Subject: Rotating display case for shop counters

We supply jewellers and gift shops, and we need a countertop rotating display case for watches, jewellery and small figures. Customers should see the goods from every side, well lit, while the shopkeeper keeps them locked away. We expect to sell 1,000 a year at a middle price: cost matters, but it mustn't look cheap.

The goods stand on two turning levels. Each level must take at least two pieces on 65 mm square bases, up to 120 mm tall, and 1 kg in all. Shopkeepers put things where they like, so no level may sag more than 2 mm, even after months. One turn should take 10 to 30 seconds. Light and turning need separate switches.

Counter space is tight. With the door shut, the case must stand within a 330 mm square, counting the key and the cord entry but not the cord, and be no more than 550 mm high. Staff move it daily, so it may weigh 4 kg at most when empty. Some counters slope; it must stand safely on 10 degrees, however it is loaded. The door should open at least 150 degrees, out of the way of both hands, and when locked it must stand a 50 N tug.

It plugs into a grounded 120 V, 60 Hz outlet and runs all day indoors, in rooms of up to 35 °C. It will have to pass the usual North American safety listing. Our service people must be able to change the drive without damaging the case.

The maker will be a display and shopfitting firm. It cuts, machines, forms, joins and finishes plastics, wood and sheet metal, and has regular suppliers for glass, mouldings, castings, hardware and electrical parts.

Please send us a design we can take to a first sample.

# The design

**What the goods and the counter ask for**

Two 65 mm bases on opposite sides of a 20 mm post reach 82 mm from the axis at their corners (√(75² + 32.5²)). A 185 mm shelf holds them with 10 mm to spare. Two loaded shelves and their post put about 24 N on the bearing: 20 N of goods and 4 N of their own weight. The worst case is 10 N near a rim, 77.5 mm out, which tilts the post with 775 N mm per shelf.

**Layout: a clear body between two closed rooms**

1. **Six flat sides.** A cylinder would need the whole sheet heated and a curved door. A square case of the same 240 mm across flats covers 57,600 mm² of counter; the hexagon covers 49,900 mm².

2. **Acrylic, mostly 3 mm sheet.** The 3 mm pieces weigh about 1.9 kg and the whole case about 3.2 kg. In 5 mm sheet it would weigh 4.5 kg, and with 4 mm glass for body, door and shelves about 5.3 kg. Both exceed 4 kg.

3. **Drive below, light above.** Motor, switches and driver sit in a 47 mm high room in the base, behind a black band. Two 3 W lamps sit in a like room in the cap. Lamps on the shelves would need sliding contacts; these stand still, and only a thin low-voltage pair runs up one corner of the body.

**Turning the shelves without hanging them on the motor**

4. **A thrust bush carries the post.** If the post stood on the motor shaft, the gears would carry the load and the shelves would drop when the motor came out. Instead the post stands on an acetal bush in the 6 mm deck. The shaft passes through the bush, and its slotted end straddles a cross screw in the post, so it passes on torque only and draws out downwards. Friction is about 24 N × 0.3 × 6.75 mm = 49 N mm under the post, and some 60 N mm with the side loads on spigot and pin, against the 180 N mm or more that the 2 W motor must be rated for. A 4 W one is rated for 390 N mm, so half the power should give about 195. On a slope, goods on one side ask for more.

5. **A pivot in the ceiling keeps the post upright.** The bush's spigot has 0.2 mm of play over about 3 mm. Alone, it would let the upper shelf lean about 12 mm, into the unlocked cam 7 mm from its rim. A 6 mm pin in a slit clip bearing stops this. The post can lift 1.2 mm, less than the 3.5 mm spigot.

6. **Shelves on a square post.** Square holes key the 4 mm shelves to the post; 3 mm ones would sag too far over the months. The lower one is screwed to a 6 mm flange; the upper one is cemented to a collar. The tops of the shelves are 159 mm apart.

**A door that folds back and a lock that pulls on the jamb**

7. **Hinge pins in front of the wall.** They let the 82 × 318 mm door fold back 180 degrees. Shut, it lies flush against two stop strips.

8. **Cam behind a keeper.** The cam of a standard 19 × 16 mm lock laps a block inside the jamb by 10 mm. A tug presses that block towards the wall, but on an edge that stands 4 mm into the doorway, so the far side of its cement is pulled a little.

**Hiding the seams**

9. **One bent sheet for the body.** Its butt joint lies in line with the door opening's right edge, so it exists only in the 14 mm sill and 17 mm lintel, both behind the black bands. The bands' own seams are in the front face.

**Current and heat beside plastic**

10. **Mains outside, motor off the deck.** With mains parts in it, the plain acrylic base would need a metal liner. So a listed Class 2 supply stays at the outlet, and only its 24 V enters the case. The 2 W motor's can runs an estimated 28 to 29 K over the room, half as much as a 4 W one. Two 8 mm spacers of glass-filled nylon hold the can clear of the deck, though the shaft still warms its centre. Driver and terminal block stand on flame-retardant polycarbonate pads. A 1 A fuse, rated for about 24 W (1 A × 24 V), limits a lasting fault.

11. **Six feet, one near each corner.** They put the tipping line 103 mm from the axis. Three feet would put it at 59.5 mm, and with all goods on one side the case would tip at about 7 degrees.

**Making 1,000 a year**

Moulds for pieces this large wouldn't pay at this volume; flat cutting needs none.

- Body and bands: laser cut flat, then heated only along six bend lines and folded round a form. Inside radius 4 mm; openings stay on the flats.
- Deck, ceiling, lid, bottom cover: laser cut; the bearing seats are reamed or drilled afterwards.
- Door, stops, shelves, collars, flange: laser cut; the flange is then drilled and tapped.
- Post, keeper, screw blocks, pads: sawn from bar, then drilled and tapped where needed; post and keeper are polished.
- Thrust bush: turned from rod in one chucking.
- Bought: 5 rpm synchronous gearmotor that survives stalling, motor spacers, lamps, driver, rocker switches, terminal block, fuse holder, plug-in supply with its cord, gland, lock, hinges, clip bearing, pin, feet and screws.

**Order of assembly**

1. Fit pads, thrust bush and motor spacers to the deck.
2. Cement pin, flange and collars to the post in a squaring jig, fitting the cross screw and shelves in turn; stand the post on the bush.
3. Cement stops and keeper to the body, lower it over the shelves and cement it to the deck.
4. Fit lamps and pivot bearing to the ceiling; lower it over the pin and cement it to the body.
5. Spring the open bands over the body's ends, strap them in and cement them, seams last.
6. Cement in the twelve screw blocks, held in place by a cover.
7. Fit and wire the electrical parts of the base from outside and below; connect the lamps from above.
8. Screw on the lid. Fit the lock to the door, shim the door in its opening and cement the hinges.
9. Fit the feet to the bottom cover and screw it on. Test insulation, light, rotation and lock.

**Check against the brief**

- 330 mm square: met; 275 mm wide and about 300 mm deep with both keys and cord gland.
- 550 mm high: met; 472.5 mm over the lid screws.
- 4 kg: met by calculation, about 3.2 kg, or 3.6 kg with the plug-in supply.
- Two 65 mm bases per level, 120 mm tall: met. There is 149 mm under the upper collar, and 132 mm between the upper shelf and the door's top stop.
- 1 kg per level with 2 mm of sag: met by estimate. With all of it at one rim, a 3 mm shelf would sag 1.4 to 1.8 mm at first and 3 mm after creep. The 4 mm shelves sag 0.6 to 0.8 mm at first and about 1.3 mm after creep (3 × (3/4)³), or 1.5 mm if the sheet is 5 % thin, for some 60 g more. Spread evenly, it is about 0.2 mm after creep. The sample should be loaded both ways.
- 10 to 30 seconds a turn: met on the level, 12 seconds; missed on 10 degrees with all goods at one rim. Lifting them takes 269 N mm (20 N × sin 10° × 77.5 mm), or some 330 with friction, against 180. A 2 W motor for 2.5 rpm, 24 seconds a turn, should give about 390; its rating must be confirmed.
- Separate switches: met.
- Well lit: not shown. The lower level is lit through the upper shelf, where goods cast shadows; the light on both has to be measured with the shelves full.
- 10 degree slope: missed for standing safely. By calculation the case tips only at about 18 degrees with all goods on one side, but even on a level counter about 7 N sideways at the top of the empty case lifts a foot (31 N × 103 / 470), as does about 30 N down on the edge of the open door. A plate fixed to the counter must hold the case down, by a catch that staff can release; it has to be worked out for the 50 N tug too.
- Door 150 degrees: met, 180.
- 50 N tug: missed until the case is held down, as about 13 N at the lock tips it when empty (31 N × 103 / 240). The lock itself is to be tested. The cam takes about 41 N (50 × 65 / 80) at 15 mm from its axis: 610 N mm, or 116 MPa beside its square hole.
- 120 V grounded supply: met, through the plug-in supply of 20 VA. Motor and driver draw 9 W (2 + 7), or about 15 VA at a power factor of 0.6.
- All day at 35 °C: met by estimate at the deck. I want acrylic at 70 °C or less. The shaft of a 4 W gearmotor would warm the bush's seat in the deck 43 K over the room, to 78 °C, and the post's foot would pass 70 °C from about 32 °C. The 2 W one brings the seat to about 57 °C (35 + 43 × 2/4). If the press fit relaxes, the bush's collar and the post's weight keep it in place. The motor's torque needs checking, and a heat run must settle this. The lamps' rims touch the ceiling in a closed cap; how warm they make it has yet to be worked out.
- Safety listing: to be tested. The base is plain acrylic and no fire enclosure, which mains parts that run all day would call for. None are in the case: the listed Class 2 supply outside gives it 24 V and 20 VA, and motor, lamp driver and switches suit that.
- Changing the drive: open. The motor comes out through the bottom cover and by two screws, but the leads are soldered, and a hot iron can mark the acrylic; they need push-on terminals.
- Middle price: not costed; parts and labour must be priced for 1,000 a year.

One more point is open: the shelves are sealed in for good, so a broken one can't be replaced. We must ask the buyer whether that will do; if not, the ceiling has to be made removable.

Not yet in the model that follows:

- Counter plate: this holds up its release.
- Slower motor and push-on terminals: so do these.

design.py (build123d, millimetres) builds the pieces and their assembly, and ends with product, the parts list, where each made piece names the folder of its shop programs. Its other words: bodies: what moves as one, the first standing still; joins: how the copies of a body hold; joints: a tree, each at 0 in the pose drawn; holds_by: the pair that keeps a setting, or hand, or load; stops: copies that meet at the end of a range; cables: drawn only; order: each copy with the way it comes from, and how far; show: about six seconds of the product at work; comes_out: pulls right out; slack: loose by nature, but captive; along: threaded on before the wire is fixed; in_place: wound, tied or threaded where it sits; carries: the load of its use; yearly: how many are made in a year; spec: the ratings, loads, sizes and flows of such a product; turn: leaves its place by turning.

FILE: design.py
"""Hexagonal acrylic display case: two lit, motor-driven shelves behind a locking door."""
from math import cos, radians, sin

from build123d import *


# Acrylic stock: bar, and extruded sheet, which holds its thickness to 5 %
T = 3                       # walls, covers, door
SHELF_T = 4                 # 3 mm would sag too far over months, with all goods at one rim
THICK = 6                   # deck, flange, collars; gives an M3 two diameters of thread
BAR_W, BAR_H = 15, 12       # bar for the blocks and the keeper; the pads' polycarbonate has the same section
POST = 20                   # square bar
BEND_R = 4                  # inside radius of the line bends; the flats between them are never heated
CEMENT = 0.2                # bond line of two-part acrylic cement; 0.05 to 0.35 between body and band, as the sheet varies
SEAM = 0.5                  # butt joint of a bent wall; takes up the error of its length, and is filled with cement
CUT_PLAY = 0.4              # of a laser-cut hole round a bought part
M3, M4, M5 = 3, 4, 5
M3_CLEAR, M4_CLEAR, M3_WASHER = 3.4, 4.5, 0.5
TAP_DRILL = {M3: 2.5, M4: 3.3}

# Case; an apothem (_A) runs from the axis to a flat
BAND_A, BAND_H = 120, 70
INNER_A = BAND_A - T
BODY_A = INNER_A - CEMENT
FOOT_H, CLEAR_H = 10, 320
LAP = 14                    # the body reaches so far into the base band
SILL_Z = FOOT_H + BAND_H
DECK_TOP = SILL_Z - LAP
DECK_Z = DECK_TOP - THICK
MID_Z = SILL_Z + CLEAR_H / 2
CAP_Z = SILL_Z + CLEAR_H
TOP = CAP_Z + BAND_H
BLOCK_L = DECK_Z - FOOT_H - T       # the screw blocks space deck and ceiling from the covers
CEILING_Z = TOP - BLOCK_L - 2 * T
BODY_H = CEILING_Z - DECK_TOP
SEAM_X = 38                 # of both bands
COVER_PLAY, COVER_HOLE = 0.5, 5     # room for the tolerance of the bends
SCREW_IN, SCREW_ALONG = 8, 40   # cover screws: from the wall, from the middle of the face
BLOCK_THREAD, BLOCK_DRILL = 12, 16
FOOT_R, FOOT_D, FOOT_WEB = 119, 19, 4   # a foot at each corner

# Door, hinges and cam lock
OPENING, DOOR_GAP = 84, 1
DOOR_OPEN = 102
STOP_W, STOP_LAP = 76, 12
HINGE_L, LEAF_W, LEAF_T, HINGE_PITCH = 32, 15, 3, 225
HINGE_X, HINGE_Y = OPENING / 2, -BODY_A - LEAF_T
LOCK_X = -23
LOCK_D, LOCK_FLATS = 19, 16     # the standard 19 x 16 double-D of cam locks
BARREL_L, LOCK_HEAD, PLUG_D, CAM_SQUARE = 13, 3, 12, 8
CAM_W, CAM_REACH, CAM_T, CAM_SCREW_L = 16, 25, 2, 6
WASHER_T, TOOTHED_T, LOCK_NUT_H = 1, 0.6, 3
CAM_Z = 16                      # standard length from head to cam: 1 mm clear of the keeper
KEEPER_L, KEEPER_X = 22, -STOP_W / 2 - BAR_W / 2
KEY_T, BOW_D, KEY_EYE, SHOULDER, BLADE_L, BLADE_W = 1.8, 22, 6.5, 4, 15, 6
KEY_NECK = KEY_EYE + BOW_D / 2 + SHOULDER       # from the eye to the plug's face
RING_R, RING_WIRE, RING_SWING, RING_TWIST = 10, 1.2, 45, 25

# Turntable
TURN = -20
SHELF_D, COLLAR = 185, 30
SQUARE = POST + 2 * CEMENT
LOWER_Z, UPPER_Z = 93, 252      # undersides of the shelves
OVAL_W, OVAL_SIDE_R, OVAL_END_R, FLANGE_PITCH = 42, 54, 13.5, 56
POST_Z, CROSS_H = 70, 6
POST_L = CEILING_Z - POST_Z - 2     # ends just under the ceiling
SOCKET_D, SOCKET_L, SOCKET_MOUTH = 11, 13, 12   # takes the thrust bush's spigot, and above it the motor shaft
BUSH_D, BUSH_H, BUSH_BORE, BUSH_CHAMFER = 15, POST_Z - DECK_TOP, 7.2, 0.3
SPIGOT_D, SPIGOT_L = SOCKET_D - 0.2, 3.5        # longer than the post can lift
SHANK_D, SHANK_L = SOCKET_D + 0.06, 5           # pressed into the deck's reamed hole
PIVOT_D, PIVOT_L, PIVOT_IN, PIVOT_HOLE = 6, 24, 14, 7.2   # the standard hole of a 6 mm clip bearing
CLIP_FLANGE, CLIP_BARB, CLIP_LIP, CLIP_GRIP = 11, 7.8, 0.6, 3.2     # that bearing's sizes for 3 mm sheet
CLIP_SLIT, CLIP_PLAY = 2, 0.1   # the slit closes for the barb to pass, and takes up the nylon's swelling

# Electrics
SHAFT_D, SHAFT_L, CAN_D, CAN_H, CAN_X = 7, 30, 50, 20, 14
SLOT_W, SLOT_L = 3.1, 9         # the shaft's fork drives the cross screw, and draws off it downward
EAR_PITCH, EAR_T, EAR_HOLE, SPACER_H = 59, 1, 4.2, 8
MOTOR_Z = DECK_Z - SPACER_H
SWITCH_W, SWITCH_H = 11.2, 28.2     # the standard 28 x 11 cut-out of a narrow rocker, at its upper limit
SWITCH_PITCH, SWITCH_Z, ROCKER_R, ROCKER_TILT = 21, 33, 12, 14
TAB_PITCH, TAB_END, FUSE_TABS = 10, 28, 7
LAMP_X, LAMP_HOLE, LAMP_H, LENS_D, LENS_H = 55, 42, 28, 34, 4     # downlights for a 42 mm cut-out
INLET_Z, INLET_D, INLET_HOLE, FUSE_X, FUSE_L = 38, 12, 12.5, -35, 35    # M12 gland and fuse holder
FUSE_FLATS = 11                 # the holder's 12 x 11 double-D keeps it from turning
STRIP_Y, STRIP_W, STRIP_H, WAY_PITCH, PAD_L = 68, 18, 14, 12, 30
DRIVER_X, DRIVER_Y, DRIVER_L, DRIVER_H = 52, -55, 50, 20
DRIVER_PITCH, DRIVER_EARS, DRIVER_EAR_T = 62, 74, 2
LEAD_R, LEAD_HOLE = 128, 5      # the lamp lead runs up the corner by the hinges

LEAD_XY = (LEAD_R * cos(radians(60)), -LEAD_R * sin(radians(60)))
EARS = [(CAN_X, side * EAR_PITCH / 2) for side in (-1, 1)]
FLANGE_HOLES = [(side * FLANGE_PITCH / 2, 0) for side in (-1, 1)]
STRIP_HOLES = [(side * WAY_PITCH / 2, 0) for side in (-1, 1)]
DRIVER_HOLES = [(0, side * DRIVER_PITCH / 2) for side in (-1, 1)]
SWITCH_XS = [side * SWITCH_PITCH / 2 for side in (-1, 1)]
COVER_SCREWS = [Rot(0, 0, a) * Pos(-SCREW_ALONG, SCREW_IN - INNER_A) for a in range(0, 360, 60)]
FEET = [Rot(0, 0, a) * Pos(FOOT_R, 0) for a in range(0, 360, 60)]
UP = (Align.CENTER, Align.CENTER, Align.MIN)
DOWN = (Align.CENTER, Align.CENTER, Align.MAX)


def hexagon(apothem, corner=BEND_R):
    with BuildSketch() as s:
        RegularPolygon(apothem, 6, major_radius=False)
        fillet(s.vertices(), corner)
    return s.sketch


def bent_wall(apothem, height, seam_x):
    """A sheet bent round six corners, its ends butted in the front face."""
    with BuildPart() as p:
        with BuildSketch():
            add(hexagon(apothem, BEND_R + T))
            add(hexagon(apothem - T), mode=Mode.SUBTRACT)
            with Locations((seam_x - SEAM / 2, -apothem)):
                Rectangle(SEAM, 4 * T, mode=Mode.SUBTRACT)
        extrude(amount=height)
    return p.part


def double_d(d, flats, play=0):
    with BuildSketch() as s:
        Circle((d + play) / 2)
        Rectangle(flats + play, 2 * d, mode=Mode.INTERSECT)
    return s.sketch


# Made pieces

def make_base_band():
    with BuildPart() as p:
        add(bent_wall(BAND_A, BAND_H, SEAM_X))
        with BuildSketch(Plane.XZ):
            with Locations([(x, SWITCH_Z - FOOT_H) for x in SWITCH_XS]):
                Rectangle(SWITCH_W, SWITCH_H)
        extrude(amount=BAND_A, mode=Mode.SUBTRACT)
        with BuildSketch(Plane.XZ):     # in the rear face
            with Locations((0, INLET_Z - FOOT_H)):
                Circle(INLET_HOLE / 2)
            with Locations((FUSE_X, INLET_Z - FOOT_H)):
                add(double_d(INLET_D, FUSE_FLATS, CUT_PLAY))
        extrude(amount=-BAND_A, mode=Mode.SUBTRACT)
    return p.part


def make_cap_band():
    return bent_wall(BAND_A, BAND_H, SEAM_X)


def make_body():
    with BuildPart() as p:
        add(bent_wall(BODY_A, BODY_H, OPENING / 2))
        with BuildSketch(Plane.XZ):     # a sill and a lintel stay inside the bands
            with Locations((0, MID_Z - DECK_TOP)):
                Rectangle(OPENING, CLEAR_H)
        extrude(amount=BODY_A, mode=Mode.SUBTRACT)
    return p.part


def make_deck():
    with BuildPart() as p:
        with BuildSketch():
            add(hexagon(BODY_A))
        extrude(amount=THICK)
        Hole(SOCKET_D / 2)
        with Locations(EARS):
            Hole(M3_CLEAR / 2)
        with Locations(LEAD_XY):
            Hole(LEAD_HOLE / 2)
    return p.part


def make_ceiling():
    with BuildPart() as p:
        with BuildSketch():
            add(hexagon(BODY_A))
        extrude(amount=T)
        Hole(PIVOT_HOLE / 2)
        with GridLocations(2 * LAMP_X, 0, 2, 1):
            Hole(LAMP_HOLE / 2)
        with Locations(LEAD_XY):
            Hole(LEAD_HOLE / 2)
    return p.part


def make_lid():
    with BuildPart() as p:
        with BuildSketch():
            add(hexagon(INNER_A - COVER_PLAY))
        extrude(amount=T)
        with Locations(COVER_SCREWS):
            Hole(COVER_HOLE / 2)
    return p.part


def make_bottom_cover():
    with BuildPart() as p:
        add(make_lid())
        with Locations(FEET):
            Hole(M4_CLEAR / 2)
    return p.part


def make_screw_block():
    with BuildPart() as p:
        with Locations((0, BAR_W / 2 - SCREW_IN)):
            Box(BAR_H, BAR_W, BLOCK_L, align=UP)
        with Locations((0, 0, BLOCK_L)):
            CounterBoreHole(TAP_DRILL[M4] / 2, M4 / 2, BLOCK_THREAD, BLOCK_DRILL)
    return p.part


def make_terminal_pad():
    with BuildPart() as p:
        Box(PAD_L, BAR_W, BAR_H, align=UP)
        with Locations(STRIP_HOLES):
            Hole(M3 / 2)
    return p.part


def make_driver_pad():
    with BuildPart() as p:
        Box(BAR_W, DRIVER_EARS, BAR_H, align=UP)
        with Locations(DRIVER_HOLES):
            Hole(M3 / 2)
    return p.part


def make_keeper():
    with BuildPart() as p:
        Box(BAR_W, BAR_H, KEEPER_L)
    return p.part


def make_door():
    with BuildPart() as p:
        with BuildSketch() as s:
            Rectangle(OPENING - 2 * DOOR_GAP, CLEAR_H - 2 * DOOR_GAP)
            fillet(s.vertices(), 1)
            with Locations((LOCK_X, 0)):
                add(double_d(LOCK_D, LOCK_FLATS, CUT_PLAY), mode=Mode.SUBTRACT)
        extrude(amount=T)
    return p.part


def make_door_stop():
    with BuildPart() as p:
        with BuildSketch():
            Rectangle(STOP_W, LAP + STOP_LAP)
        extrude(amount=T)
    return p.part


def make_upper_shelf():
    with BuildPart() as p:
        with BuildSketch():
            Circle(SHELF_D / 2)
            Rectangle(SQUARE, SQUARE, mode=Mode.SUBTRACT)
        extrude(amount=SHELF_T)
    return p.part


def make_lower_shelf():
    with BuildPart() as p:
        add(make_upper_shelf())
        with Locations(FLANGE_HOLES):
            Hole(M3_CLEAR / 2)
    return p.part


def make_collar():
    with BuildPart() as p:
        with BuildSketch():
            Rectangle(COLLAR, COLLAR)
            Rectangle(SQUARE, SQUARE, mode=Mode.SUBTRACT)
        extrude(amount=THICK)
    return p.part


def make_flange():
    with BuildPart() as p:
        with BuildSketch() as s:
            with Locations((0, OVAL_SIDE_R - OVAL_W / 2)):
                Circle(OVAL_SIDE_R)
            with Locations((0, OVAL_W / 2 - OVAL_SIDE_R)):
                Circle(OVAL_SIDE_R, mode=Mode.INTERSECT)
            fillet(s.vertices(), OVAL_END_R)
            Rectangle(SQUARE, SQUARE, mode=Mode.SUBTRACT)
        extrude(amount=THICK)
        with Locations(FLANGE_HOLES):
            Hole(M3 / 2)
    return p.part


def make_post():
    with BuildPart() as p:
        Box(POST, POST, POST_L, align=UP)
        with Locations((0, 0, POST_L)):     # seat of the pivot pin
            Hole(PIVOT_D / 2 + CEMENT / 2, PIVOT_IN)
        with Locations(Rot(180, 0, 0)):
            CounterSinkHole(SOCKET_D / 2, SOCKET_MOUTH / 2, SOCKET_L, counter_sink_angle=90)
        with Locations(Plane.XZ.offset(POST / 2)), Locations((0, CROSS_H)):
            Hole(M3 / 2)
    return p.part


def make_thrust_bush():
    """The post stands on its collar and turns on its spigot; its bore centres the motor."""
    with BuildPart() as p:
        Cylinder(SHANK_D / 2, SHANK_L, align=DOWN)
        Cylinder(BUSH_D / 2, BUSH_H, align=UP)
        Cylinder(SPIGOT_D / 2, BUSH_H + SPIGOT_L, align=UP)
        rims = p.edges().filter_by(GeomType.CIRCLE).sort_by(Axis.Z)
        chamfer([rims[0], rims[-1]], BUSH_CHAMFER)
        Hole(BUSH_BORE / 2)
    return p.part


# Bought parts

def make_screw(d, length, head_d, head_h, rim):
    """A domed screw with a cross recess."""
    with BuildPart() as p:
        with BuildSketch(Plane.XZ):
            with BuildLine():
                Polyline((0, head_h), (0, -length), (d / 2, -length), (d / 2, 0), (head_d / 2, 0), (head_d / 2, rim))
                TangentArc((0, head_h), (head_d / 2, rim), tangent=(1, 0))
            make_face()
        revolve()
        with Locations((0, 0, head_h / 3)), PolarLocations(0, 2, angular_range=180):
            Box(d, d / 4, head_h, align=UP, mode=Mode.SUBTRACT)
    return p.part


def make_pan_screw(d, length):
    head_d, head_h = {M3: (5.6, 2.4), M4: (8, 3.1), M5: (9.5, 3.7)}[d]
    return make_screw(d, length, head_d, head_h, head_h / 2)


def make_nut(d, flats, height):
    with BuildPart() as p:
        with BuildSketch():
            RegularPolygon(flats / 2, 6, major_radius=False, rotation=30)
        extrude(amount=height)
        Hole(d / 2)
    return p.part


def make_washer(bore, outside, height):
    with BuildPart() as p:
        Cylinder(outside / 2, height, align=UP)
        Hole(bore / 2)
    return p.part


def make_pivot_pin():
    with BuildPart() as p:
        Cylinder(PIVOT_D / 2, PIVOT_L, align=UP)
    return p.part


def make_pivot_bush():
    """A slit clip bearing: it snaps into the ceiling with play, and the pin in its bore keeps the barb out."""
    with BuildPart() as p:
        Cylinder(CLIP_FLANGE / 2, CLIP_LIP, align=UP)
        Cylinder((PIVOT_HOLE - CLIP_PLAY) / 2, CLIP_GRIP, align=DOWN)
        with Locations((0, 0, -CLIP_GRIP)):
            Cone((PIVOT_HOLE - CLIP_PLAY) / 2, CLIP_BARB / 2, CLIP_LIP, align=DOWN)
        Hole((PIVOT_D + CLIP_PLAY) / 2)
        with Locations((CLIP_FLANGE / 2, 0)):
            Box(CLIP_FLANGE, CLIP_SLIT, CLIP_FLANGE, mode=Mode.SUBTRACT)
    return p.part


def make_foot():
    with BuildPart() as p:
        Cone(FOOT_D / 2 - 1, FOOT_D / 2, FOOT_H, align=UP)
        fillet(p.edges().sort_by(Axis.Z)[0], 2)
        with Locations(Rot(180, 0, 0)):
            CounterBoreHole(M4_CLEAR / 2, 4.5, FOOT_H - FOOT_WEB)
    return p.part


def make_hinge_leaf(with_pin):
    knuckle = HINGE_L / 4
    with BuildPart() as p:
        Box(LEAF_W, LEAF_T, HINGE_L, align=(Align.MIN, Align.MIN, Align.CENTER))
        Cylinder(LEAF_T - 0.2, HINGE_L)
        with Locations((0, 0, -knuckle / 2), (0, 0, 1.5 * knuckle)):
            Box(2 * LEAF_T + 0.2, 2 * LEAF_T, knuckle + 0.1, mode=Mode.SUBTRACT)
        if with_pin:    # the steel pin is drawn as part of this leaf
            Cylinder(1, HINGE_L)
        else:
            Hole(1.05)
    return p.part


def make_lock_barrel():
    with BuildPart() as p:
        Cylinder(11.5, LOCK_HEAD, align=UP)
        chamfer(p.edges().sort_by(Axis.Z)[-1], 1.5)
        with BuildSketch():
            add(double_d(LOCK_D, LOCK_FLATS))
        extrude(amount=-BARREL_L)
        with Locations((0, 0, LOCK_HEAD)):
            CounterBoreHole(PLUG_D / 2 + 0.05, PLUG_D / 2 + 1.6, 1.5)
    return p.part


def make_lock_plug():   # wafers, springs and stop lug stay inside the unit
    with BuildPart() as p:
        with Locations((0, 0, LOCK_HEAD)):
            Cylinder(PLUG_D / 2 + 1.5, 1.4, align=DOWN)
            Cylinder(PLUG_D / 2, LOCK_HEAD + CAM_Z, align=DOWN)
            Box(BLADE_W + 0.2, KEY_T + 0.2, BLADE_L, align=DOWN, mode=Mode.SUBTRACT)
        with Locations((0, 0, -CAM_Z)):
            Cylinder(LOCK_FLATS / 2, CAM_Z - BARREL_L - 0.1, align=UP)
            Box(CAM_SQUARE, CAM_SQUARE, CAM_T - 0.2, align=DOWN)
        with Locations(Pos(0, 0, -CAM_Z - CAM_T) * Rot(180, 0, 0)):
            Hole(M5 / 2, CAM_SCREW_L)
    return p.part


def make_cam():
    with BuildPart() as p:
        with BuildSketch():
            with Locations((0, (CAM_REACH - CAM_W / 2) / 2)):
                SlotOverall(CAM_REACH + CAM_W / 2, CAM_W, rotation=90)
            Rectangle(CAM_SQUARE + 0.1, CAM_SQUARE + 0.1, mode=Mode.SUBTRACT)
        extrude(amount=CAM_T)
    return p.part


def make_key():
    bitting = [(BLADE_W / 2 - cut, -KEY_NECK - 2 * i) for i, cut in enumerate((0, 0, 1, 0.2, 1.4, 0.4, 1.2, 0.6))]
    with BuildPart() as p:
        with BuildSketch(Plane.XZ):
            with Locations((0, -KEY_EYE)):
                Circle(BOW_D / 2)
            with Locations((0, -KEY_NECK)):
                Rectangle(BLADE_W + 3, 2 * SHOULDER, align=(Align.CENTER, Align.MIN))
            Polygon((-BLADE_W / 2, -KEY_NECK), (-BLADE_W / 2, -KEY_NECK - BLADE_L), (1, -KEY_NECK - BLADE_L),
                    *reversed(bitting), align=None)
            Circle(2.25, mode=Mode.SUBTRACT)
        extrude(amount=KEY_T / 2, both=True)
        with Locations([(-1, side * KEY_T / 2, -KEY_NECK + SHOULDER / 2) for side in (-1, 1)]):
            Box(1.2, 1, BLADE_L + SHOULDER, align=DOWN, mode=Mode.SUBTRACT)     # wards
    return p.part


def make_key_ring():    # its two turns are drawn as one ring
    with BuildPart() as p:
        Torus(RING_R, RING_WIRE / 2)
    return p.part


def make_motor():
    with BuildPart() as p:
        with Locations((CAN_X, 0)):
            Cylinder(CAN_D / 2, CAN_H, align=DOWN)
        with BuildSketch():
            with Locations((CAN_X, 0)):
                RectangleRounded(10, EAR_PITCH + 10, 4)
                with GridLocations(0, EAR_PITCH, 1, 2):
                    Circle(EAR_HOLE / 2, mode=Mode.SUBTRACT)
        extrude(amount=-EAR_T)
        with Locations((CAN_X + CAN_D / 2, 0, 5 - CAN_H)):
            Box(10, 20, 8)
            with GridLocations(0, TAB_PITCH, 1, 2):
                Box(24, 4.8, 0.8)
        Cylinder(6, 3, align=UP)
        with Locations((0, 0, 3)):
            Hole(SHAFT_D / 2 + 0.03, 13)
    return p.part


def make_motor_shaft():
    with BuildPart() as p:
        with Locations((0, 0, SHAFT_L)):
            Cylinder(SHAFT_D / 2, SHAFT_L + 10, align=DOWN)
            Box(SLOT_W, SHAFT_D, SLOT_L, align=DOWN, mode=Mode.SUBTRACT)
        chamfer(p.edges().group_by(Axis.Z)[-1], 0.5)
    return p.part


def make_lead_bush():
    with BuildPart() as p:
        Cylinder(4, 1.5, align=UP)
        Cylinder(LEAD_HOLE / 2 + 0.2, T, align=DOWN)    # squeezed by its hole onto the pair of leads
        Hole(1.3)
    return p.part


def make_switch():
    with BuildPart() as p:
        Box(14, 31, 3, align=UP)
        chamfer(p.edges().group_by(Axis.Z)[-1], 0.5)
        Box(SWITCH_W - CUT_PLAY, SWITCH_H - CUT_PLAY, 19, align=DOWN)
        with GridLocations(0, TAB_PITCH, 1, 3):
            Box(6.3, 0.8, TAB_END, align=DOWN)
        with BuildSketch(Plane.YZ) as barb:
            Polygon((SWITCH_H / 2 - 0.5, -T), (SWITCH_H / 2 - 0.5, -9), (SWITCH_H / 2 + 0.7, -T), align=None)
            mirror(barb.sketch, Plane.YZ)
        extrude(amount=3, both=True)
        with Locations((0, 0, -4.8)):
            Box(SWITCH_W - 1.6, 2 * ROCKER_R + 0.4, 10, align=UP, mode=Mode.SUBTRACT)
        with Locations(Plane.YZ):
            Cylinder(1.05, SWITCH_W, mode=Mode.SUBTRACT)
    return p.part


def make_rocker():
    with BuildPart() as p:
        with BuildSketch(Plane.YZ):
            Circle(ROCKER_R)
            with Locations((0, -2)):
                Rectangle(2 * ROCKER_R, ROCKER_R, align=(Align.CENTER, Align.MAX), mode=Mode.SUBTRACT)
            with Locations((0, 44.6)):
                Circle(40, mode=Mode.SUBTRACT)
        extrude(amount=SWITCH_W / 2 - 0.9, both=True)
        with Locations(Plane.YZ):
            Cylinder(1, SWITCH_W - 0.6)
    return p.part


def make_lamp():
    with BuildPart() as p:
        Cylinder(LAMP_HOLE / 2 + 5, 2, align=DOWN)
        chamfer(p.edges().sort_by(Axis.Z)[0], 1)
        Cylinder(LAMP_HOLE / 2 - 0.5, LAMP_H, align=UP)
        with Locations((0, 0, LAMP_H)):
            with GridLocations(5, 0, 8, 1):     # cooling fins
                Box(2.5, LAMP_HOLE, 12, align=DOWN, mode=Mode.SUBTRACT)
            with GridLocations(TAB_PITCH, 0, 2, 1):
                Cylinder(1, 4, align=UP)
        Cylinder(LENS_D / 2, LENS_H, align=UP, mode=Mode.SUBTRACT)
        Cone(LENS_D / 2, LENS_D / 2 - 2, 2, align=DOWN, mode=Mode.SUBTRACT)     # the bezel's lip holds the lens
    return p.part


def make_lens():
    with BuildPart() as p:
        Cylinder(LENS_D / 2, LENS_H, align=UP)
    return p.part

def make_lamp_clip():
    """A sprung wing: it folds up to pass the hole, then bears down on the ceiling."""
    root, foot = LAMP_HOLE / 2 - 0.25, T + 0.05     # the foot is drawn 0.2 into the ceiling
    with BuildPart() as p:
        with BuildSketch(Plane.YZ):
            with BuildLine():
                FilletPolyline((root, 10), (root, 24), (root + 14, foot), (root + 20, foot), radius=2)
                offset(amount=0.25)
            make_face()
        extrude(amount=4, both=True)
    return p.part

def make_driver():
    with BuildPart() as p:
        Box(24, DRIVER_L, DRIVER_H)
        fillet(p.edges().filter_by(Axis.Z), 2)
        with Locations(Plane.XZ), GridLocations(TAB_PITCH, 0, 2, 1):
            Cylinder(1.5, DRIVER_L + 6)
        with BuildSketch(Plane.XY.offset(DRIVER_H / 2)):
            SlotOverall(DRIVER_EARS, DRIVER_EARS - DRIVER_PITCH, rotation=90)
            with Locations(DRIVER_HOLES):
                Circle(M3_CLEAR / 2, mode=Mode.SUBTRACT)
        extrude(amount=-DRIVER_EAR_T)
    return p.part


def make_terminal_strip():
    with BuildPart() as p:
        Box(3 * WAY_PITCH - 2, STRIP_W, STRIP_H)
        with Locations(STRIP_HOLES):
            Hole(M3_CLEAR / 2)
        with Locations(Plane.XZ.offset(STRIP_W / 2), Plane.ZX.offset(STRIP_W / 2).rotated((0, 90, 0))):
            with GridLocations(WAY_PITCH, 0, 3, 1):
                Hole(2, 2)
    return p.part


def make_gland():
    with BuildPart() as p:
        add(make_nut(INLET_D / 2, 15, 3.5))
        Cylinder(INLET_D / 2, 8, align=DOWN)
        Cylinder(INLET_D / 2, 6, align=UP)
        with Locations((0, 0, 5.5)):
            Cylinder(8.4, 16.5, align=UP)
        fillet(p.edges().sort_by(Axis.Z)[-1], 2.4)
        Hole(3.25)
    return p.part


def make_fuse_holder():
    with BuildPart() as p:
        Cylinder(8, 3, align=UP)
        Cylinder(6, 10, align=UP)
        with BuildSketch():
            add(double_d(INLET_D, FUSE_FLATS))
        extrude(amount=-10)
        Cylinder(5, 28, align=DOWN)
        with GridLocations(FUSE_TABS, 0, 2, 1):
            Box(0.8, 4.8, FUSE_L, align=DOWN)
    return p.part


def make_supply():    # with the pins of a NEMA 5-15P
    with BuildPart() as p:
        Box(50, 56, 64, align=UP)
        fillet(p.edges().filter_by(Axis.X), 5)
        with Locations((25, 0, 26)), GridLocations(0, 12.7, 1, 2):
            Box(16, 1.5, 6.35, align=(Align.MIN, Align.CENTER, Align.CENTER))
        with Locations(Plane.YZ.offset(25)), Locations((0, 37.9)):
            Cylinder(2.4, 19, align=UP)
        with Locations(Plane.YZ.offset(-25)), Locations((0, 12)):
            Cone(4.5, 7, 15, align=DOWN)
    return p.part


# Places
FLIP = Rot(180, 0, 0)
FRONT, REAR = Rot(90, 0, 0), Rot(-90, 0, 0)
ROTOR = Rot(0, 0, TURN)
SWING = Pos(HINGE_X, HINGE_Y) * Rot(0, 0, DOOR_OPEN) * Pos(-HINGE_X, -HINGE_Y)
HINGES = [Pos(HINGE_X, HINGE_Y, MID_Z + side * HINGE_PITCH / 2) for side in (-1, 1)]
LOCK = SWING * Pos(LOCK_X, -BODY_A, MID_Z) * FRONT
CAM = LOCK * Pos(0, 0, -CAM_Z - CAM_T)
KEY = LOCK * Pos(0, 0, LOCK_HEAD + KEY_NECK)
RING = KEY * Rot(0, RING_TWIST, 0) * Pos(-RING_R * sin(radians(RING_SWING)), -RING_R * cos(radians(RING_SWING)))
SPARE_KEY = RING * Pos(0, -RING_R - 1.4) * Rot(0, -RING_TWIST, 0) * REAR * Rot(0, 0, -90)
SWITCHES = [Pos(x, -BAND_A, SWITCH_Z) * FRONT for x in SWITCH_XS]
LAMPS = [Pos(side * LAMP_X, 0, CEILING_Z) for side in (-1, 1)]
UNDER_EARS = [Pos(x, y, MOTOR_Z - EAR_T) * FLIP for x, y in EARS]
STRIP = Pos(0, STRIP_Y, DECK_Z - BAR_H - STRIP_H / 2)
DRIVER = Pos(DRIVER_X, DRIVER_Y, DECK_Z - BAR_H - DRIVER_H / 2)
GLAND, FUSE = (Pos(x, BAND_A, INLET_Z) * REAR for x in (0, FUSE_X))
SUPPLY = Pos(155, 111) * Rot(0, 0, -60)

if __name__ == "__main__":
    block, collar, stop, key = make_screw_block(), make_collar(), make_door_stop(), make_key()
    cover_screw = make_screw(M4, 12, 9.4, 2.5, 0.6)
    m4_nut, m12_nut, m3_washer = make_nut(M4, 7, 3.2), make_nut(INLET_D, 17, 4), make_washer(3.2, 7, M3_WASHER)
    assembly = Compound(children=[
        Pos(0, 0, FOOT_H) * make_base_band(),  # Base band-1
        Pos(0, 0, DECK_Z) * make_deck(),  # Deck-1
        Pos(0, 0, DECK_TOP) * make_body(),  # Body-1
        Pos(0, 0, CAP_Z) * make_cap_band(),  # Cap band-1
        Pos(0, 0, CEILING_Z) * make_ceiling(),  # Ceiling-1
        Pos(0, 0, TOP - T) * make_lid(),  # Lid-1
        Pos(0, 0, FOOT_H) * make_bottom_cover(),  # Bottom cover-1
        *[at * end * block for end in (Pos(0, 0, DECK_Z) * Rot(0, 180, 0), Pos(0, 0, CEILING_Z + T)) for at in COVER_SCREWS],  # Screw block
        *[at * face * cover_screw for face in (Pos(0, 0, FOOT_H) * FLIP, Pos(0, 0, TOP)) for at in COVER_SCREWS],  # Cover screw
        *[at * make_foot() for at in FEET],  # Foot
        *[at * Pos(0, 0, FOOT_H - FOOT_WEB) * FLIP * make_pan_screw(M4, 12) for at in FEET],  # Foot screw
        *[at * Pos(0, 0, FOOT_H + T) * m4_nut for at in FEET],  # Foot nut
        *[Pos(0, 2 * T - BODY_A, MID_Z + side * (CLEAR_H + LAP - STOP_LAP) / 2) * FRONT * stop for side in (-1, 1)],  # Door stop
        Pos(KEEPER_X, T + BAR_H / 2 - BODY_A, MID_Z) * make_keeper(),  # Keeper-1
        SWING * Pos(0, T - BODY_A, MID_Z) * FRONT * make_door(),  # Door-1
        *[at * make_hinge_leaf(True) for at in HINGES],  # Hinge body leaf
        *[SWING * at * Rot(0, 180, 0) * make_hinge_leaf(False) for at in HINGES],  # Hinge door leaf
        LOCK * make_lock_barrel(),  # Lock barrel-1
        LOCK * make_lock_plug(),  # Lock plug-1
        LOCK * Pos(0, 0, -T) * FLIP * make_washer(LOCK_D + 0.2, 28, WASHER_T),  # Lock washer-1
        LOCK * Pos(0, 0, -T - WASHER_T) * FLIP * make_nut(LOCK_D, 22, LOCK_NUT_H),  # Lock nut-1
        CAM * make_cam(),  # Lock cam-1
        CAM * FLIP * make_washer(5.3, 10, TOOTHED_T),  # Cam washer-1
        CAM * Pos(0, 0, -TOOTHED_T) * FLIP * make_pan_screw(M5, CAM_SCREW_L),  # Cam screw-1
        *[at * key for at in (KEY, SPARE_KEY)],  # Key
        RING * make_key_ring(),  # Key ring-1
        Pos(0, 0, DECK_TOP) * make_thrust_bush(),  # Thrust bush-1
        ROTOR * Pos(0, -POST / 2, POST_Z + CROSS_H) * FRONT * make_pan_screw(M3, 20),  # Cross screw-1
        ROTOR * Pos(0, 0, LOWER_Z - THICK) * make_flange(),  # Flange-1
        *[ROTOR * Pos(0, 0, z - THICK) * collar for z in (LOWER_Z - THICK, UPPER_Z)],  # Collar
        ROTOR * Pos(0, 0, LOWER_Z) * make_lower_shelf(),  # Lower shelf-1
        *[ROTOR * Pos(x, y, LOWER_Z + SHELF_T) * make_washer(3.2, 7, WASHER_T) for x, y in FLANGE_HOLES],  # Shelf washer
        *[ROTOR * Pos(x, y, LOWER_Z + SHELF_T + WASHER_T) * make_screw(M3, 12, 6.9, 1.9, 0.5) for x, y in FLANGE_HOLES],  # Shelf screw
        ROTOR * Pos(0, 0, POST_Z) * make_post(),  # Post-1
        ROTOR * Pos(0, 0, UPPER_Z) * make_upper_shelf(),  # Upper shelf-1
        Pos(0, 0, POST_Z + POST_L - PIVOT_IN) * make_pivot_pin(),  # Pivot pin-1
        Pos(0, 0, CEILING_Z + T) * make_pivot_bush(),  # Pivot bush-1
        Pos(0, 0, MOTOR_Z) * make_motor(),  # Motor-1
        ROTOR * Pos(0, 0, MOTOR_Z) * make_motor_shaft(),  # Motor shaft-1
        *[Pos(x, y, MOTOR_Z) * make_nut(M3, 5.5, SPACER_H) for x, y in EARS],  # Motor spacer
        *[Pos(x, y, DECK_TOP) * m3_washer for x, y in EARS],  # Deck washer
        *[Pos(x, y, DECK_TOP + M3_WASHER) * make_pan_screw(M3, 10) for x, y in EARS],  # Deck screw
        *[at * m3_washer for at in UNDER_EARS],  # Motor washer
        *[at * Pos(0, 0, M3_WASHER) * make_pan_screw(M3, 5) for at in UNDER_EARS],  # Motor screw
        *[at * make_switch() for at in SWITCHES],  # Switch
        *[at * Rot(-ROCKER_TILT, 0, 0) * make_rocker() for at in SWITCHES],  # Rocker
        *[at * make_lamp() for at in LAMPS],  # LED lamp
        *[at * make_lens() for at in LAMPS],  # LED lens
        *[at * Rot(0, 0, a) * make_lamp_clip() for at in LAMPS for a in (0, 180)],  # Spring clip
        *[Pos(*LEAD_XY) * at * make_lead_bush() for at in (Pos(0, 0, DECK_Z) * FLIP, Pos(0, 0, CEILING_Z + T))],  # Lead bush
        Pos(DRIVER_X, DRIVER_Y, DECK_Z - BAR_H) * make_driver_pad(),  # Driver pad-1
        DRIVER * make_driver(),  # Driver-1
        *[DRIVER * Pos(x, y, DRIVER_H / 2 - DRIVER_EAR_T) * FLIP * make_pan_screw(M3, 10) for x, y in DRIVER_HOLES],  # Driver screw
        Pos(0, STRIP_Y, DECK_Z - BAR_H) * make_terminal_pad(),  # Terminal pad-1
        STRIP * make_terminal_strip(),  # Terminal strip-1
        *[STRIP * Pos(x, y, -STRIP_H / 2) * FLIP * make_pan_screw(M3, 20) for x, y in STRIP_HOLES],  # Strip screw
        GLAND * make_gland(),  # Cord gland-1
        FUSE * make_fuse_holder(),  # Fuse holder-1
        GLAND * Pos(0, 0, -T) * FLIP * m12_nut,  # Gland nut-1
        FUSE * Pos(0, 0, -T) * FLIP * m12_nut,  # Fuse nut-1
        SUPPLY * make_supply(),  # Supply-1
    ])


def point(place, x=0, y=0, z=0):
    return list((place * Pos(x, y, z)).position)


def way(place, x=0, y=0, z=1):
    return list(Vector(point(place, x, y, z)) - place.position)


def copies(name, first, last):
    return [f"{name}-{i}" for i in range(first, last + 1)]


def acrylic(folder, finish="clear"):
    return {"folder": folder, "material": "acrylic", "finish": finish}


def bought(name, material, finish, **more):
    return {"bought": name, "material": material, "finish": finish, **more}


def thread(male, d, pitch, start, end):
    return [{"male": male, "d": d, "pitch": pitch, "from": [0, 0, start], "to": [0, 0, end]}]


def put(names, direction, travel=30):
    return {"put": names, "from": direction, "travel": travel}


def wire(colour, start, *rest, d=2):
    """A core from one terminal, by any bends, to another; each is (point, direction)."""
    *bends, (end, outward) = rest
    through = [start, *bends, (end, [-v for v in outward])]
    return {"d": d, "finish": f"{colour} plastic", "through": [["case", list(p), list(v)] for p, v in through]}


# Terminals, as (point, way out)
PX, NX, PY, NY, PZ, NZ = [1, 0, 0], [-1, 0, 0], [0, 1, 0], [0, -1, 0], [0, 0, 1], [0, 0, -1]
L_IN, N_IN = [(point(STRIP, i * WAY_PITCH, STRIP_W / 2 - 2), PY) for i in (-1, 0)]      # the third way stays spare
L_OUT, N_OUT = [(point(STRIP, i * WAY_PITCH, 2 - STRIP_W / 2), NY) for i in (-1, 0)]
FUSE_OUT, FUSE_IN = [(point(FUSE, side * FUSE_TABS / 2, 0, -FUSE_L), NY) for side in (-1, 1)]
LIGHT_N, LIGHT_LOAD, LIGHT_L, TURN_N, TURN_LOAD, TURN_L = [
    (point(at, 0, i * TAB_PITCH, -TAB_END), PY) for at in SWITCHES for i in (-1, 0, 1)]
MOTOR_L, MOTOR_N = [([CAN_X + CAN_D / 2 + 12, side * TAB_PITCH / 2, MOTOR_Z - CAN_H + 5], PX) for side in (-1, 1)]
DC_MINUS, DC_PLUS, DRIVER_LIVE, DRIVER_N = [
    (point(DRIVER, side * TAB_PITCH / 2, end * (DRIVER_L / 2 + 3)), [0, end, 0]) for end in (-1, 1) for side in (-1, 1)]
LEFT_MINUS, LEFT_PLUS, RIGHT_MINUS, RIGHT_PLUS = [
    (point(at, side * TAB_PITCH / 2, 0, LAMP_H + 4), PZ) for at in LAMPS for side in (-1, 1)]
SHEATH_END = (point(GLAND, z=-18), NY)
RISERS = [[([LEAD_XY[0] + dx, LEAD_XY[1], z], PZ) for z in (DECK_Z - 4, DECK_TOP + 5, CAP_Z, CEILING_Z + 8)] for dx in (-0.7, 0.7)]

BLACK, PLATED = "black plastic", "chrome"
HINGE = "acrylic butt hinge 32 x 30"
CAM_LOCK = "wafer cam lock 19 x 16, quarter turn"
GEARMOTOR = "synchronous gear motor 50 mm, 24 V AC 60 Hz 2 W 5 rpm, at least 180 N mm, impedance protected, slotted shaft 7 x 30"
ROCKER = "lit rocker switch 28 x 11, 24 V lamp, 10 A"
DOWNLIGHT = "LED downlight 3 W 350 mA, 42 mm cut-out"
OUT, IN = way(LOCK), way(LOCK, z=-1)

product = {
    "name": "Hexagonal rotating display case",
    "yearly": 1000,
    "pieces": {
        "Base band": acrylic("base_band", BLACK),
        "Cap band": acrylic("cap_band", BLACK),
        "Deck": acrylic("deck", BLACK),
        "Ceiling": acrylic("ceiling", BLACK),
        "Lid": acrylic("lid", BLACK),
        "Bottom cover": acrylic("bottom_cover", BLACK),
        "Body": acrylic("body"),
        "Screw block": acrylic("screw_block"),
        # Flame-retardant, because they carry live parts; the two-part acrylic cement bonds them to the deck
        "Terminal pad": {"folder": "terminal_pad", "material": "PC V0", "finish": "clear"},
        "Driver pad": {"folder": "driver_pad", "material": "PC V0", "finish": "clear"},
        "Door": acrylic("door"),
        "Door stop": acrylic("door_stop"),
        "Keeper": acrylic("keeper"),
        "Flange": acrylic("flange"),
        "Collar": acrylic("collar"),
        "Lower shelf": acrylic("lower_shelf"),
        "Upper shelf": acrylic("upper_shelf"),
        "Post": acrylic("post"),
        "Thrust bush": {"folder": "thrust_bush", "material": "acetal (POM)", "finish": BLACK},
        "Cover screw": bought("truss head screw M4x12, cross recess", "steel", PLATED, threads=thread(True, M4, 0.7, 0, -12)),
        "Foot": bought("screw-on rubber foot 19 x 10", "rubber", "black rubber"),
        # Nylon, because these reach from outside into the room of the wiring
        "Foot screw": bought("nylon pan head screw M4x12", "PA6", BLACK, threads=thread(True, M4, 0.7, 0, -12)),
        "Foot nut": bought("nylon nut M4", "PA6", BLACK, threads=thread(False, M4, 0.7, 0, 3.2)),
        "Hinge body leaf": bought(HINGE, "acrylic", "clear"),
        "Hinge door leaf": bought(HINGE, "acrylic", "clear"),
        "Lock barrel": bought(CAM_LOCK, "zinc", PLATED, threads=thread(True, LOCK_D, 1, 0, -BARREL_L)),
        "Lock plug": bought(CAM_LOCK, "zinc", PLATED, threads=thread(False, M5, 0.8, -CAM_Z - CAM_T, CAM_SCREW_L - CAM_Z - CAM_T)),
        "Lock washer": bought("cam lock washer 19 x 28 x 1", "steel", PLATED),
        "Lock nut": bought("cam lock nut M19x1", "steel", PLATED, threads=thread(False, LOCK_D, 1, 0, LOCK_NUT_H)),
        "Lock cam": bought("straight cam 25 mm of the lock set", "steel", PLATED),
        "Cam washer": bought("toothed lock washer M5", "spring steel", PLATED),     # drawn plain
        "Cam screw": {"bought": "ISO7045 M5x6"},
        "Key": bought("key of the lock set", "brass", PLATED),
        "Key ring": bought("split key ring 20 mm", "spring steel", PLATED),
        "Cross screw": {"bought": "ISO7045 M3x20"},     # bought with a nylon locking patch
        "Shelf screw": bought("truss head screw M3x12, cross recess, nylon locking patch", "steel", PLATED,
                              threads=thread(True, M3, 0.5, 0, -12)),
        "Shelf washer": bought("clear nylon washer 3.2 x 7 x 1", "PA6", "clear"),
        "Pivot pin": {"bought": "ISO2338 6x24"},
        "Pivot bush": bought("slit clip bearing 6 x 7.2 for 3 mm sheet, flange 11", "PA6", BLACK),
        "Motor": bought(GEARMOTOR, "steel", "zinc steel", grams=90),
        "Motor shaft": bought(GEARMOTOR, "steel", "steel"),
        # Glass-filled nylon, which holds the warm motor clear of the acrylic deck
        "Motor spacer": bought("glass-filled nylon hexagon spacer M3 x 8, tapped through", "PA6-GF30", BLACK,
                               threads=thread(False, M3, 0.5, 0, SPACER_H)),
        "Deck washer": {"bought": "NYLON M3", "finish": BLACK},
        "Deck screw": {"bought": "ISO7045 M3x10"},      # bought with a nylon locking patch
        "Motor washer": {"bought": "ISO7089 M3"},
        "Motor screw": {"bought": "ISO7045 M3x5"},      # bought with a nylon locking patch
        "Switch": bought(ROCKER, "PA6", BLACK),
        "Rocker": bought(ROCKER, "PC", "#b3202c plastic"),
        "LED lamp": bought(DOWNLIGHT, "aluminium", "aluminium", grams=45),
        "LED lens": bought(DOWNLIGHT, "PC", "clear"),
        "Spring clip": bought(DOWNLIGHT, "spring steel", "steel", flexible=True),
        "Lead bush": bought("rubber cable bush for a 5 mm hole", "rubber", "black rubber"),
        "Driver": bought("LED driver 24 V AC to 350 mA, 7 W, with two screw ears", "PC V0", "white plastic", grams=30),
        "Driver screw": {"bought": "ISO7045 M3x10"},
        "Terminal strip": bought("screw terminal block 3-way, 250 V 10 A", "PA6", "white plastic"),
        "Strip screw": {"bought": "ISO7045 M3x20"},
        "Cord gland": {"bought": "GLAND M12", "finish": BLACK},
        "Fuse holder": bought("panel fuse holder for a 12 x 11 double-D, with fuse 5 x 20, T1A 250 V", "bakelite", BLACK,
                              threads=thread(True, INLET_D, 1, 0, -10)),
        "Gland nut": bought("nylon lock nut M12x1.5", "PA6", BLACK, threads=thread(False, INLET_D, 1.5, 0, 4)),
        "Fuse nut": bought("nylon panel nut M12x1", "PA6", BLACK, threads=thread(False, INLET_D, 1, 0, 4)),
        "Supply": bought("listed Class 2 plug-in supply, NEMA 5-15P, 120 V 60 Hz to 24 V AC, 20 VA, on a 2-core cord", "PC V0", BLACK, grams=450),
    },
    "bodies": {
        "case": ["Base band-1"],
        "turntable": ["Motor shaft-1", "Cross screw-1", "Flange-1", "Collar-1", "Collar-2", "Lower shelf-1",
                      *copies("Shelf screw", 1, 2), *copies("Shelf washer", 1, 2), "Post-1", "Upper shelf-1", "Pivot pin-1"],
        "door": ["Door-1", "Hinge door leaf-1", "Hinge door leaf-2", "Lock barrel-1", "Lock washer-1", "Lock nut-1"],
        "plug": ["Lock plug-1", "Lock cam-1", "Cam washer-1", "Cam screw-1"],
        "key": ["Key-1"],
        "ring": ["Key ring-1"],
        "spare key": ["Key-2"],
        "light rocker": ["Rocker-1"],
        "motor rocker": ["Rocker-2"],
    },
    "joins": [
        *[[a, b, "glue"] for a, b in [
            ("Deck-1", "Base band-1"), ("Body-1", "Base band-1"), ("Body-1", "Deck-1"), ("Cap band-1", "Body-1"),
            ("Ceiling-1", "Body-1"), ("Ceiling-1", "Cap band-1"),
            ("Door stop-1", "Body-1"), ("Door stop-2", "Body-1"), ("Keeper-1", "Body-1"),
            ("Hinge body leaf-1", "Body-1"), ("Hinge body leaf-2", "Body-1"),
            ("Hinge door leaf-1", "Door-1"), ("Hinge door leaf-2", "Door-1"),
            ("Flange-1", "Post-1"), ("Collar-1", "Post-1"), ("Collar-1", "Flange-1"),
            ("Collar-2", "Post-1"), ("Upper shelf-1", "Collar-2"), ("Upper shelf-1", "Post-1"),
            ("Pivot pin-1", "Post-1"), ("Terminal pad-1", "Deck-1"), ("Driver pad-1", "Deck-1")]],
        ["Lead bush-1", "Deck-1", "press"], ["Lead bush-2", "Ceiling-1", "press"],
        ["Thrust bush-1", "Deck-1", "press"], ["Pivot bush-1", "Ceiling-1", "snap"],
        *[[block, on, "glue"] for block in copies("Screw block", 1, 6) for on in ("Base band-1", "Deck-1")],
        *[[block, on, "glue"] for block in copies("Screw block", 7, 12) for on in ("Cap band-1", "Ceiling-1")],
        *[[switch, "Base band-1", "snap"] for switch in copies("Switch", 1, 2)],
        *[[clip, "Ceiling-1", "snap"] for clip in copies("Spring clip", 1, 4)],     # wings on torsion springs
    ],
    "joints": [
        {"name": "turn", "type": "hinge", "on": "case", "moves": "turntable", "at": [0, 0, MOTOR_Z], "axis": PZ,
         "holds_by": ["Motor-1", "Motor shaft-1"]},     # no brake: the friction of the motor's gears holds it
        {"name": "door", "type": "hinge", "on": "case", "moves": "door", "at": [HINGE_X, HINGE_Y, MID_Z], "axis": PZ,
         "range": [-DOOR_OPEN, 180 - DOOR_OPEN], "holds_by": "hand"},
        {"name": "lock", "type": "hinge", "on": "door", "moves": "plug", "at": point(LOCK), "axis": OUT,
         "range": [0, 90], "holds_by": ["Lock barrel-1", "Lock plug-1"]},   # by its wafers once the key is out
        {"name": "key", "type": "slide", "on": "plug", "moves": "key", "at": point(LOCK), "axis": OUT,
         "range": [0, BLADE_L + 2], "comes_out": True},
        # The ring and the spare key dangle every way; each has one hinge
        {"name": "ring", "type": "hinge", "on": "key", "moves": "ring", "at": point(KEY), "axis": OUT, "slack": True},
        {"name": "spare key", "type": "hinge", "on": "ring", "moves": "spare key", "at": point(RING, y=-RING_R),
         "axis": way(RING, 1, 0, 0), "slack": True},
        *[{"name": f"{use} switch", "type": "hinge", "on": "case", "moves": f"{use} rocker", "at": point(at), "axis": PX,
           "range": [0, 2 * ROCKER_TILT], "holds_by": [f"Switch-{i}", f"Rocker-{i}"]}
          for i, use, at in zip((1, 2), ("light", "motor"), SWITCHES)],
    ],
    "stops": [
        {"joint": "door", "at": -DOOR_OPEN, "between": ["Door-1", "Door stop-1"]},
        {"joint": "door", "at": 180 - DOOR_OPEN, "between": ["Hinge door leaf-1", "Hinge body leaf-1"]},
    ],

    "cables": [
        # The 1.5 m cord is drawn short
        wire("black", (SHEATH_END[0], PY), (point(GLAND, z=24), PY), ([45, 190, 8], PX), ([100, 178, 4], [1, -0.8, 0]),
             (point(SUPPLY, -40, 0, 12), way(SUPPLY, -1, 0, 0)), d=6.5),
        # Every joint on a tab or pin is soldered under a heat-shrink sleeve that isn't drawn
        wire("black", SHEATH_END, L_IN),
        wire("white", SHEATH_END, N_IN),
        wire("black", L_OUT, ([-22, 50, 40], NX), FUSE_IN),
        wire("black", FUSE_OUT, ([-35, 0, 43], NY), LIGHT_L),
        wire("black", LIGHT_L, ([0, -82, 43], PX), TURN_L),
        wire("red", TURN_LOAD, ([35, -58, 22], [1, 1, 0]), ([68, -22, 24], [0.3, 1, 0.3]), MOTOR_L),
        wire("white", MOTOR_N, ([58, 20, 34], PY), ([20, 45, 32], NX), N_OUT),
        wire("red", LIGHT_LOAD, ([15, -60, 33], [1, 1, 0]), ([34, -30, 38], PY), ([42, -18, 38], PX), DRIVER_LIVE),
        wire("white", DRIVER_N, ([70, -5, 42], PY), MOTOR_N),
        wire("white", LIGHT_N, ([0, -82, 23], PX), TURN_N),
        wire("white", TURN_N, ([-20, 0, 25], PY), N_OUT),
        wire("white", DC_PLUS, *RISERS[1], ([52, -60, TOP - 12], PY), RIGHT_PLUS, d=1.2),
        wire("white", RIGHT_MINUS, ([0, 0, TOP - 10], NX), LEFT_PLUS, d=1.2),
        wire("white", DC_MINUS, *RISERS[0], ([-10, -50, TOP - 12], [-1, 1, 0]), LEFT_MINUS, d=1.2),
    ],
    "order": [
        {"put": ["Deck-1"]},
        put(["Terminal pad-1", "Driver pad-1", "Lead bush-1"], NZ),
        put(["Thrust bush-1", *copies("Deck washer", 1, 2)], PZ),
        put(copies("Motor spacer", 1, 2), NZ),
        put(copies("Deck screw", 1, 2), PZ),
        {"group": "column", "steps": [      # cemented in a squaring jig
            {"put": ["Post-1"]},
            put(["Pivot pin-1"], PZ),
            put(["Flange-1"], NZ), put(["Collar-1"], NZ),
            put(["Cross screw-1"], way(ROTOR, 0, -1, 0)),
            put(["Lower shelf-1"], PZ, 340),
            put(copies("Shelf washer", 1, 2), PZ),
            put(copies("Shelf screw", 1, 2), PZ),
            put(["Collar-2"], PZ, 190), put(["Upper shelf-1"], PZ, 190)]},
        put(["@column"], PZ),
        {"group": "walls", "steps": [{"put": ["Body-1"]}, put(["Door stop-1", "Door stop-2", "Keeper-1"], PY)]},
        put(["@walls"], PZ, 380),   # its edges are cemented flush with the rims of deck and ceiling
        {"group": "ceiling", "steps": [
            {"put": ["Ceiling-1"]},
            put(["LED lamp-1", "LED lens-1", *copies("Spring clip", 1, 2)], NZ, 55),
            put(["LED lamp-2", "LED lens-2", *copies("Spring clip", 3, 4)], NZ, 55),
            put(["Lead bush-2", "Pivot bush-1"], PZ, 60)]},
        put(["@ceiling"], PZ),
        # Each band goes on bare and sprung open, level with the door opening; a strap draws it in on the body,
        # and it is cemented there, seam last
        put(["Base band-1"], NZ, 45),
        put(["Cap band-1"], PZ, 60),
        put(copies("Screw block", 1, 6), NZ, 60),   # a cover holds each set of blocks in place while its cement sets
        put(copies("Screw block", 7, 12), PZ, 60),
        # The electrical parts of the base go into the cemented case from below or outside, and come out the same way
        put(["Switch-1", "Rocker-1"], NY, 40),
        put(["Switch-2", "Rocker-2"], NY, 40),
        put(["Cord gland-1", "Fuse holder-1"], PY, 45),
        put(["Gland nut-1"], NY, 10),
        put(["Fuse nut-1"], NY, 36),
        put(["Terminal strip-1", "Driver-1"], NZ, 45),
        put([*copies("Strip screw", 1, 2), *copies("Driver screw", 1, 2)], NZ, 50),
        put(["Motor-1", "Motor shaft-1"], NZ, 80),
        put(copies("Motor washer", 1, 2), NZ, 45),
        put(copies("Motor screw", 1, 2), NZ, 50),
        put(["Lid-1"], PZ),
        put(copies("Cover screw", 7, 12), PZ),
        {"group": "door", "steps": [
            {"put": ["Door-1"]},
            put(["Lock barrel-1", "Lock plug-1"], OUT),
            *[put([name], IN) for name in ("Lock washer-1", "Lock nut-1", "Lock cam-1", "Cam washer-1", "Cam screw-1")],
            *[put([f"Hinge body leaf-{i}", f"Hinge door leaf-{i}"], OUT) for i in (1, 2)]]},
        put(["@door"], NY),
        {"group": "bottom", "steps": [
            {"put": ["Bottom cover-1"]}, put(copies("Foot", 1, 6), NZ), put(copies("Foot screw", 1, 6), NZ), put(copies("Foot nut", 1, 6), PZ)]},
        put(["@bottom"], NZ),
        put(copies("Cover screw", 1, 6), NZ),
        put(["Key-1"], OUT),
        {"put": ["Key ring-1"], "in_place": "threaded"},
        {"put": ["Key-2"], "along": "Key ring-1"},
        put(["Supply-1"], PZ),  # it comes fixed to the cord
    ],
    "show": [
        {"move": {"door": -DOOR_OPEN, "light switch": 2 * ROCKER_TILT, "motor switch": 2 * ROCKER_TILT}, "seconds": 1.2},
        {"move": {"lock": 90, "ring": -90}, "seconds": 0.7},
        {"move": {"light switch": 0}, "seconds": 0.3},
        {"light": True, "seconds": 0.3},
        {"move": {"motor switch": 0}, "seconds": 0.3},
        {"move": {"turn": 120}, "seconds": 4, "steady": True},     # 5 rpm
    ],
    "carries": [{"on": ["Lower shelf-1"], "newtons": 10}, {"on": ["Upper shelf-1"], "newtons": 10}],
    "spec": {"volts": 120, "watts": 12, "size": [None, None, TOP + 2.5],
             "loads": [{"on": "Upper shelf-1", "newtons": 10, "way": NZ, "at": [SHELF_D / 2 - 15, 0, UPPER_Z + SHELF_T]},
                       {"joint": "door", "newtons": 50}],
             "work": [{"drive": "turn", "by": "motor", "out": "turn", "travel": 360, "newtons": 60, "rated": 180}]},
}
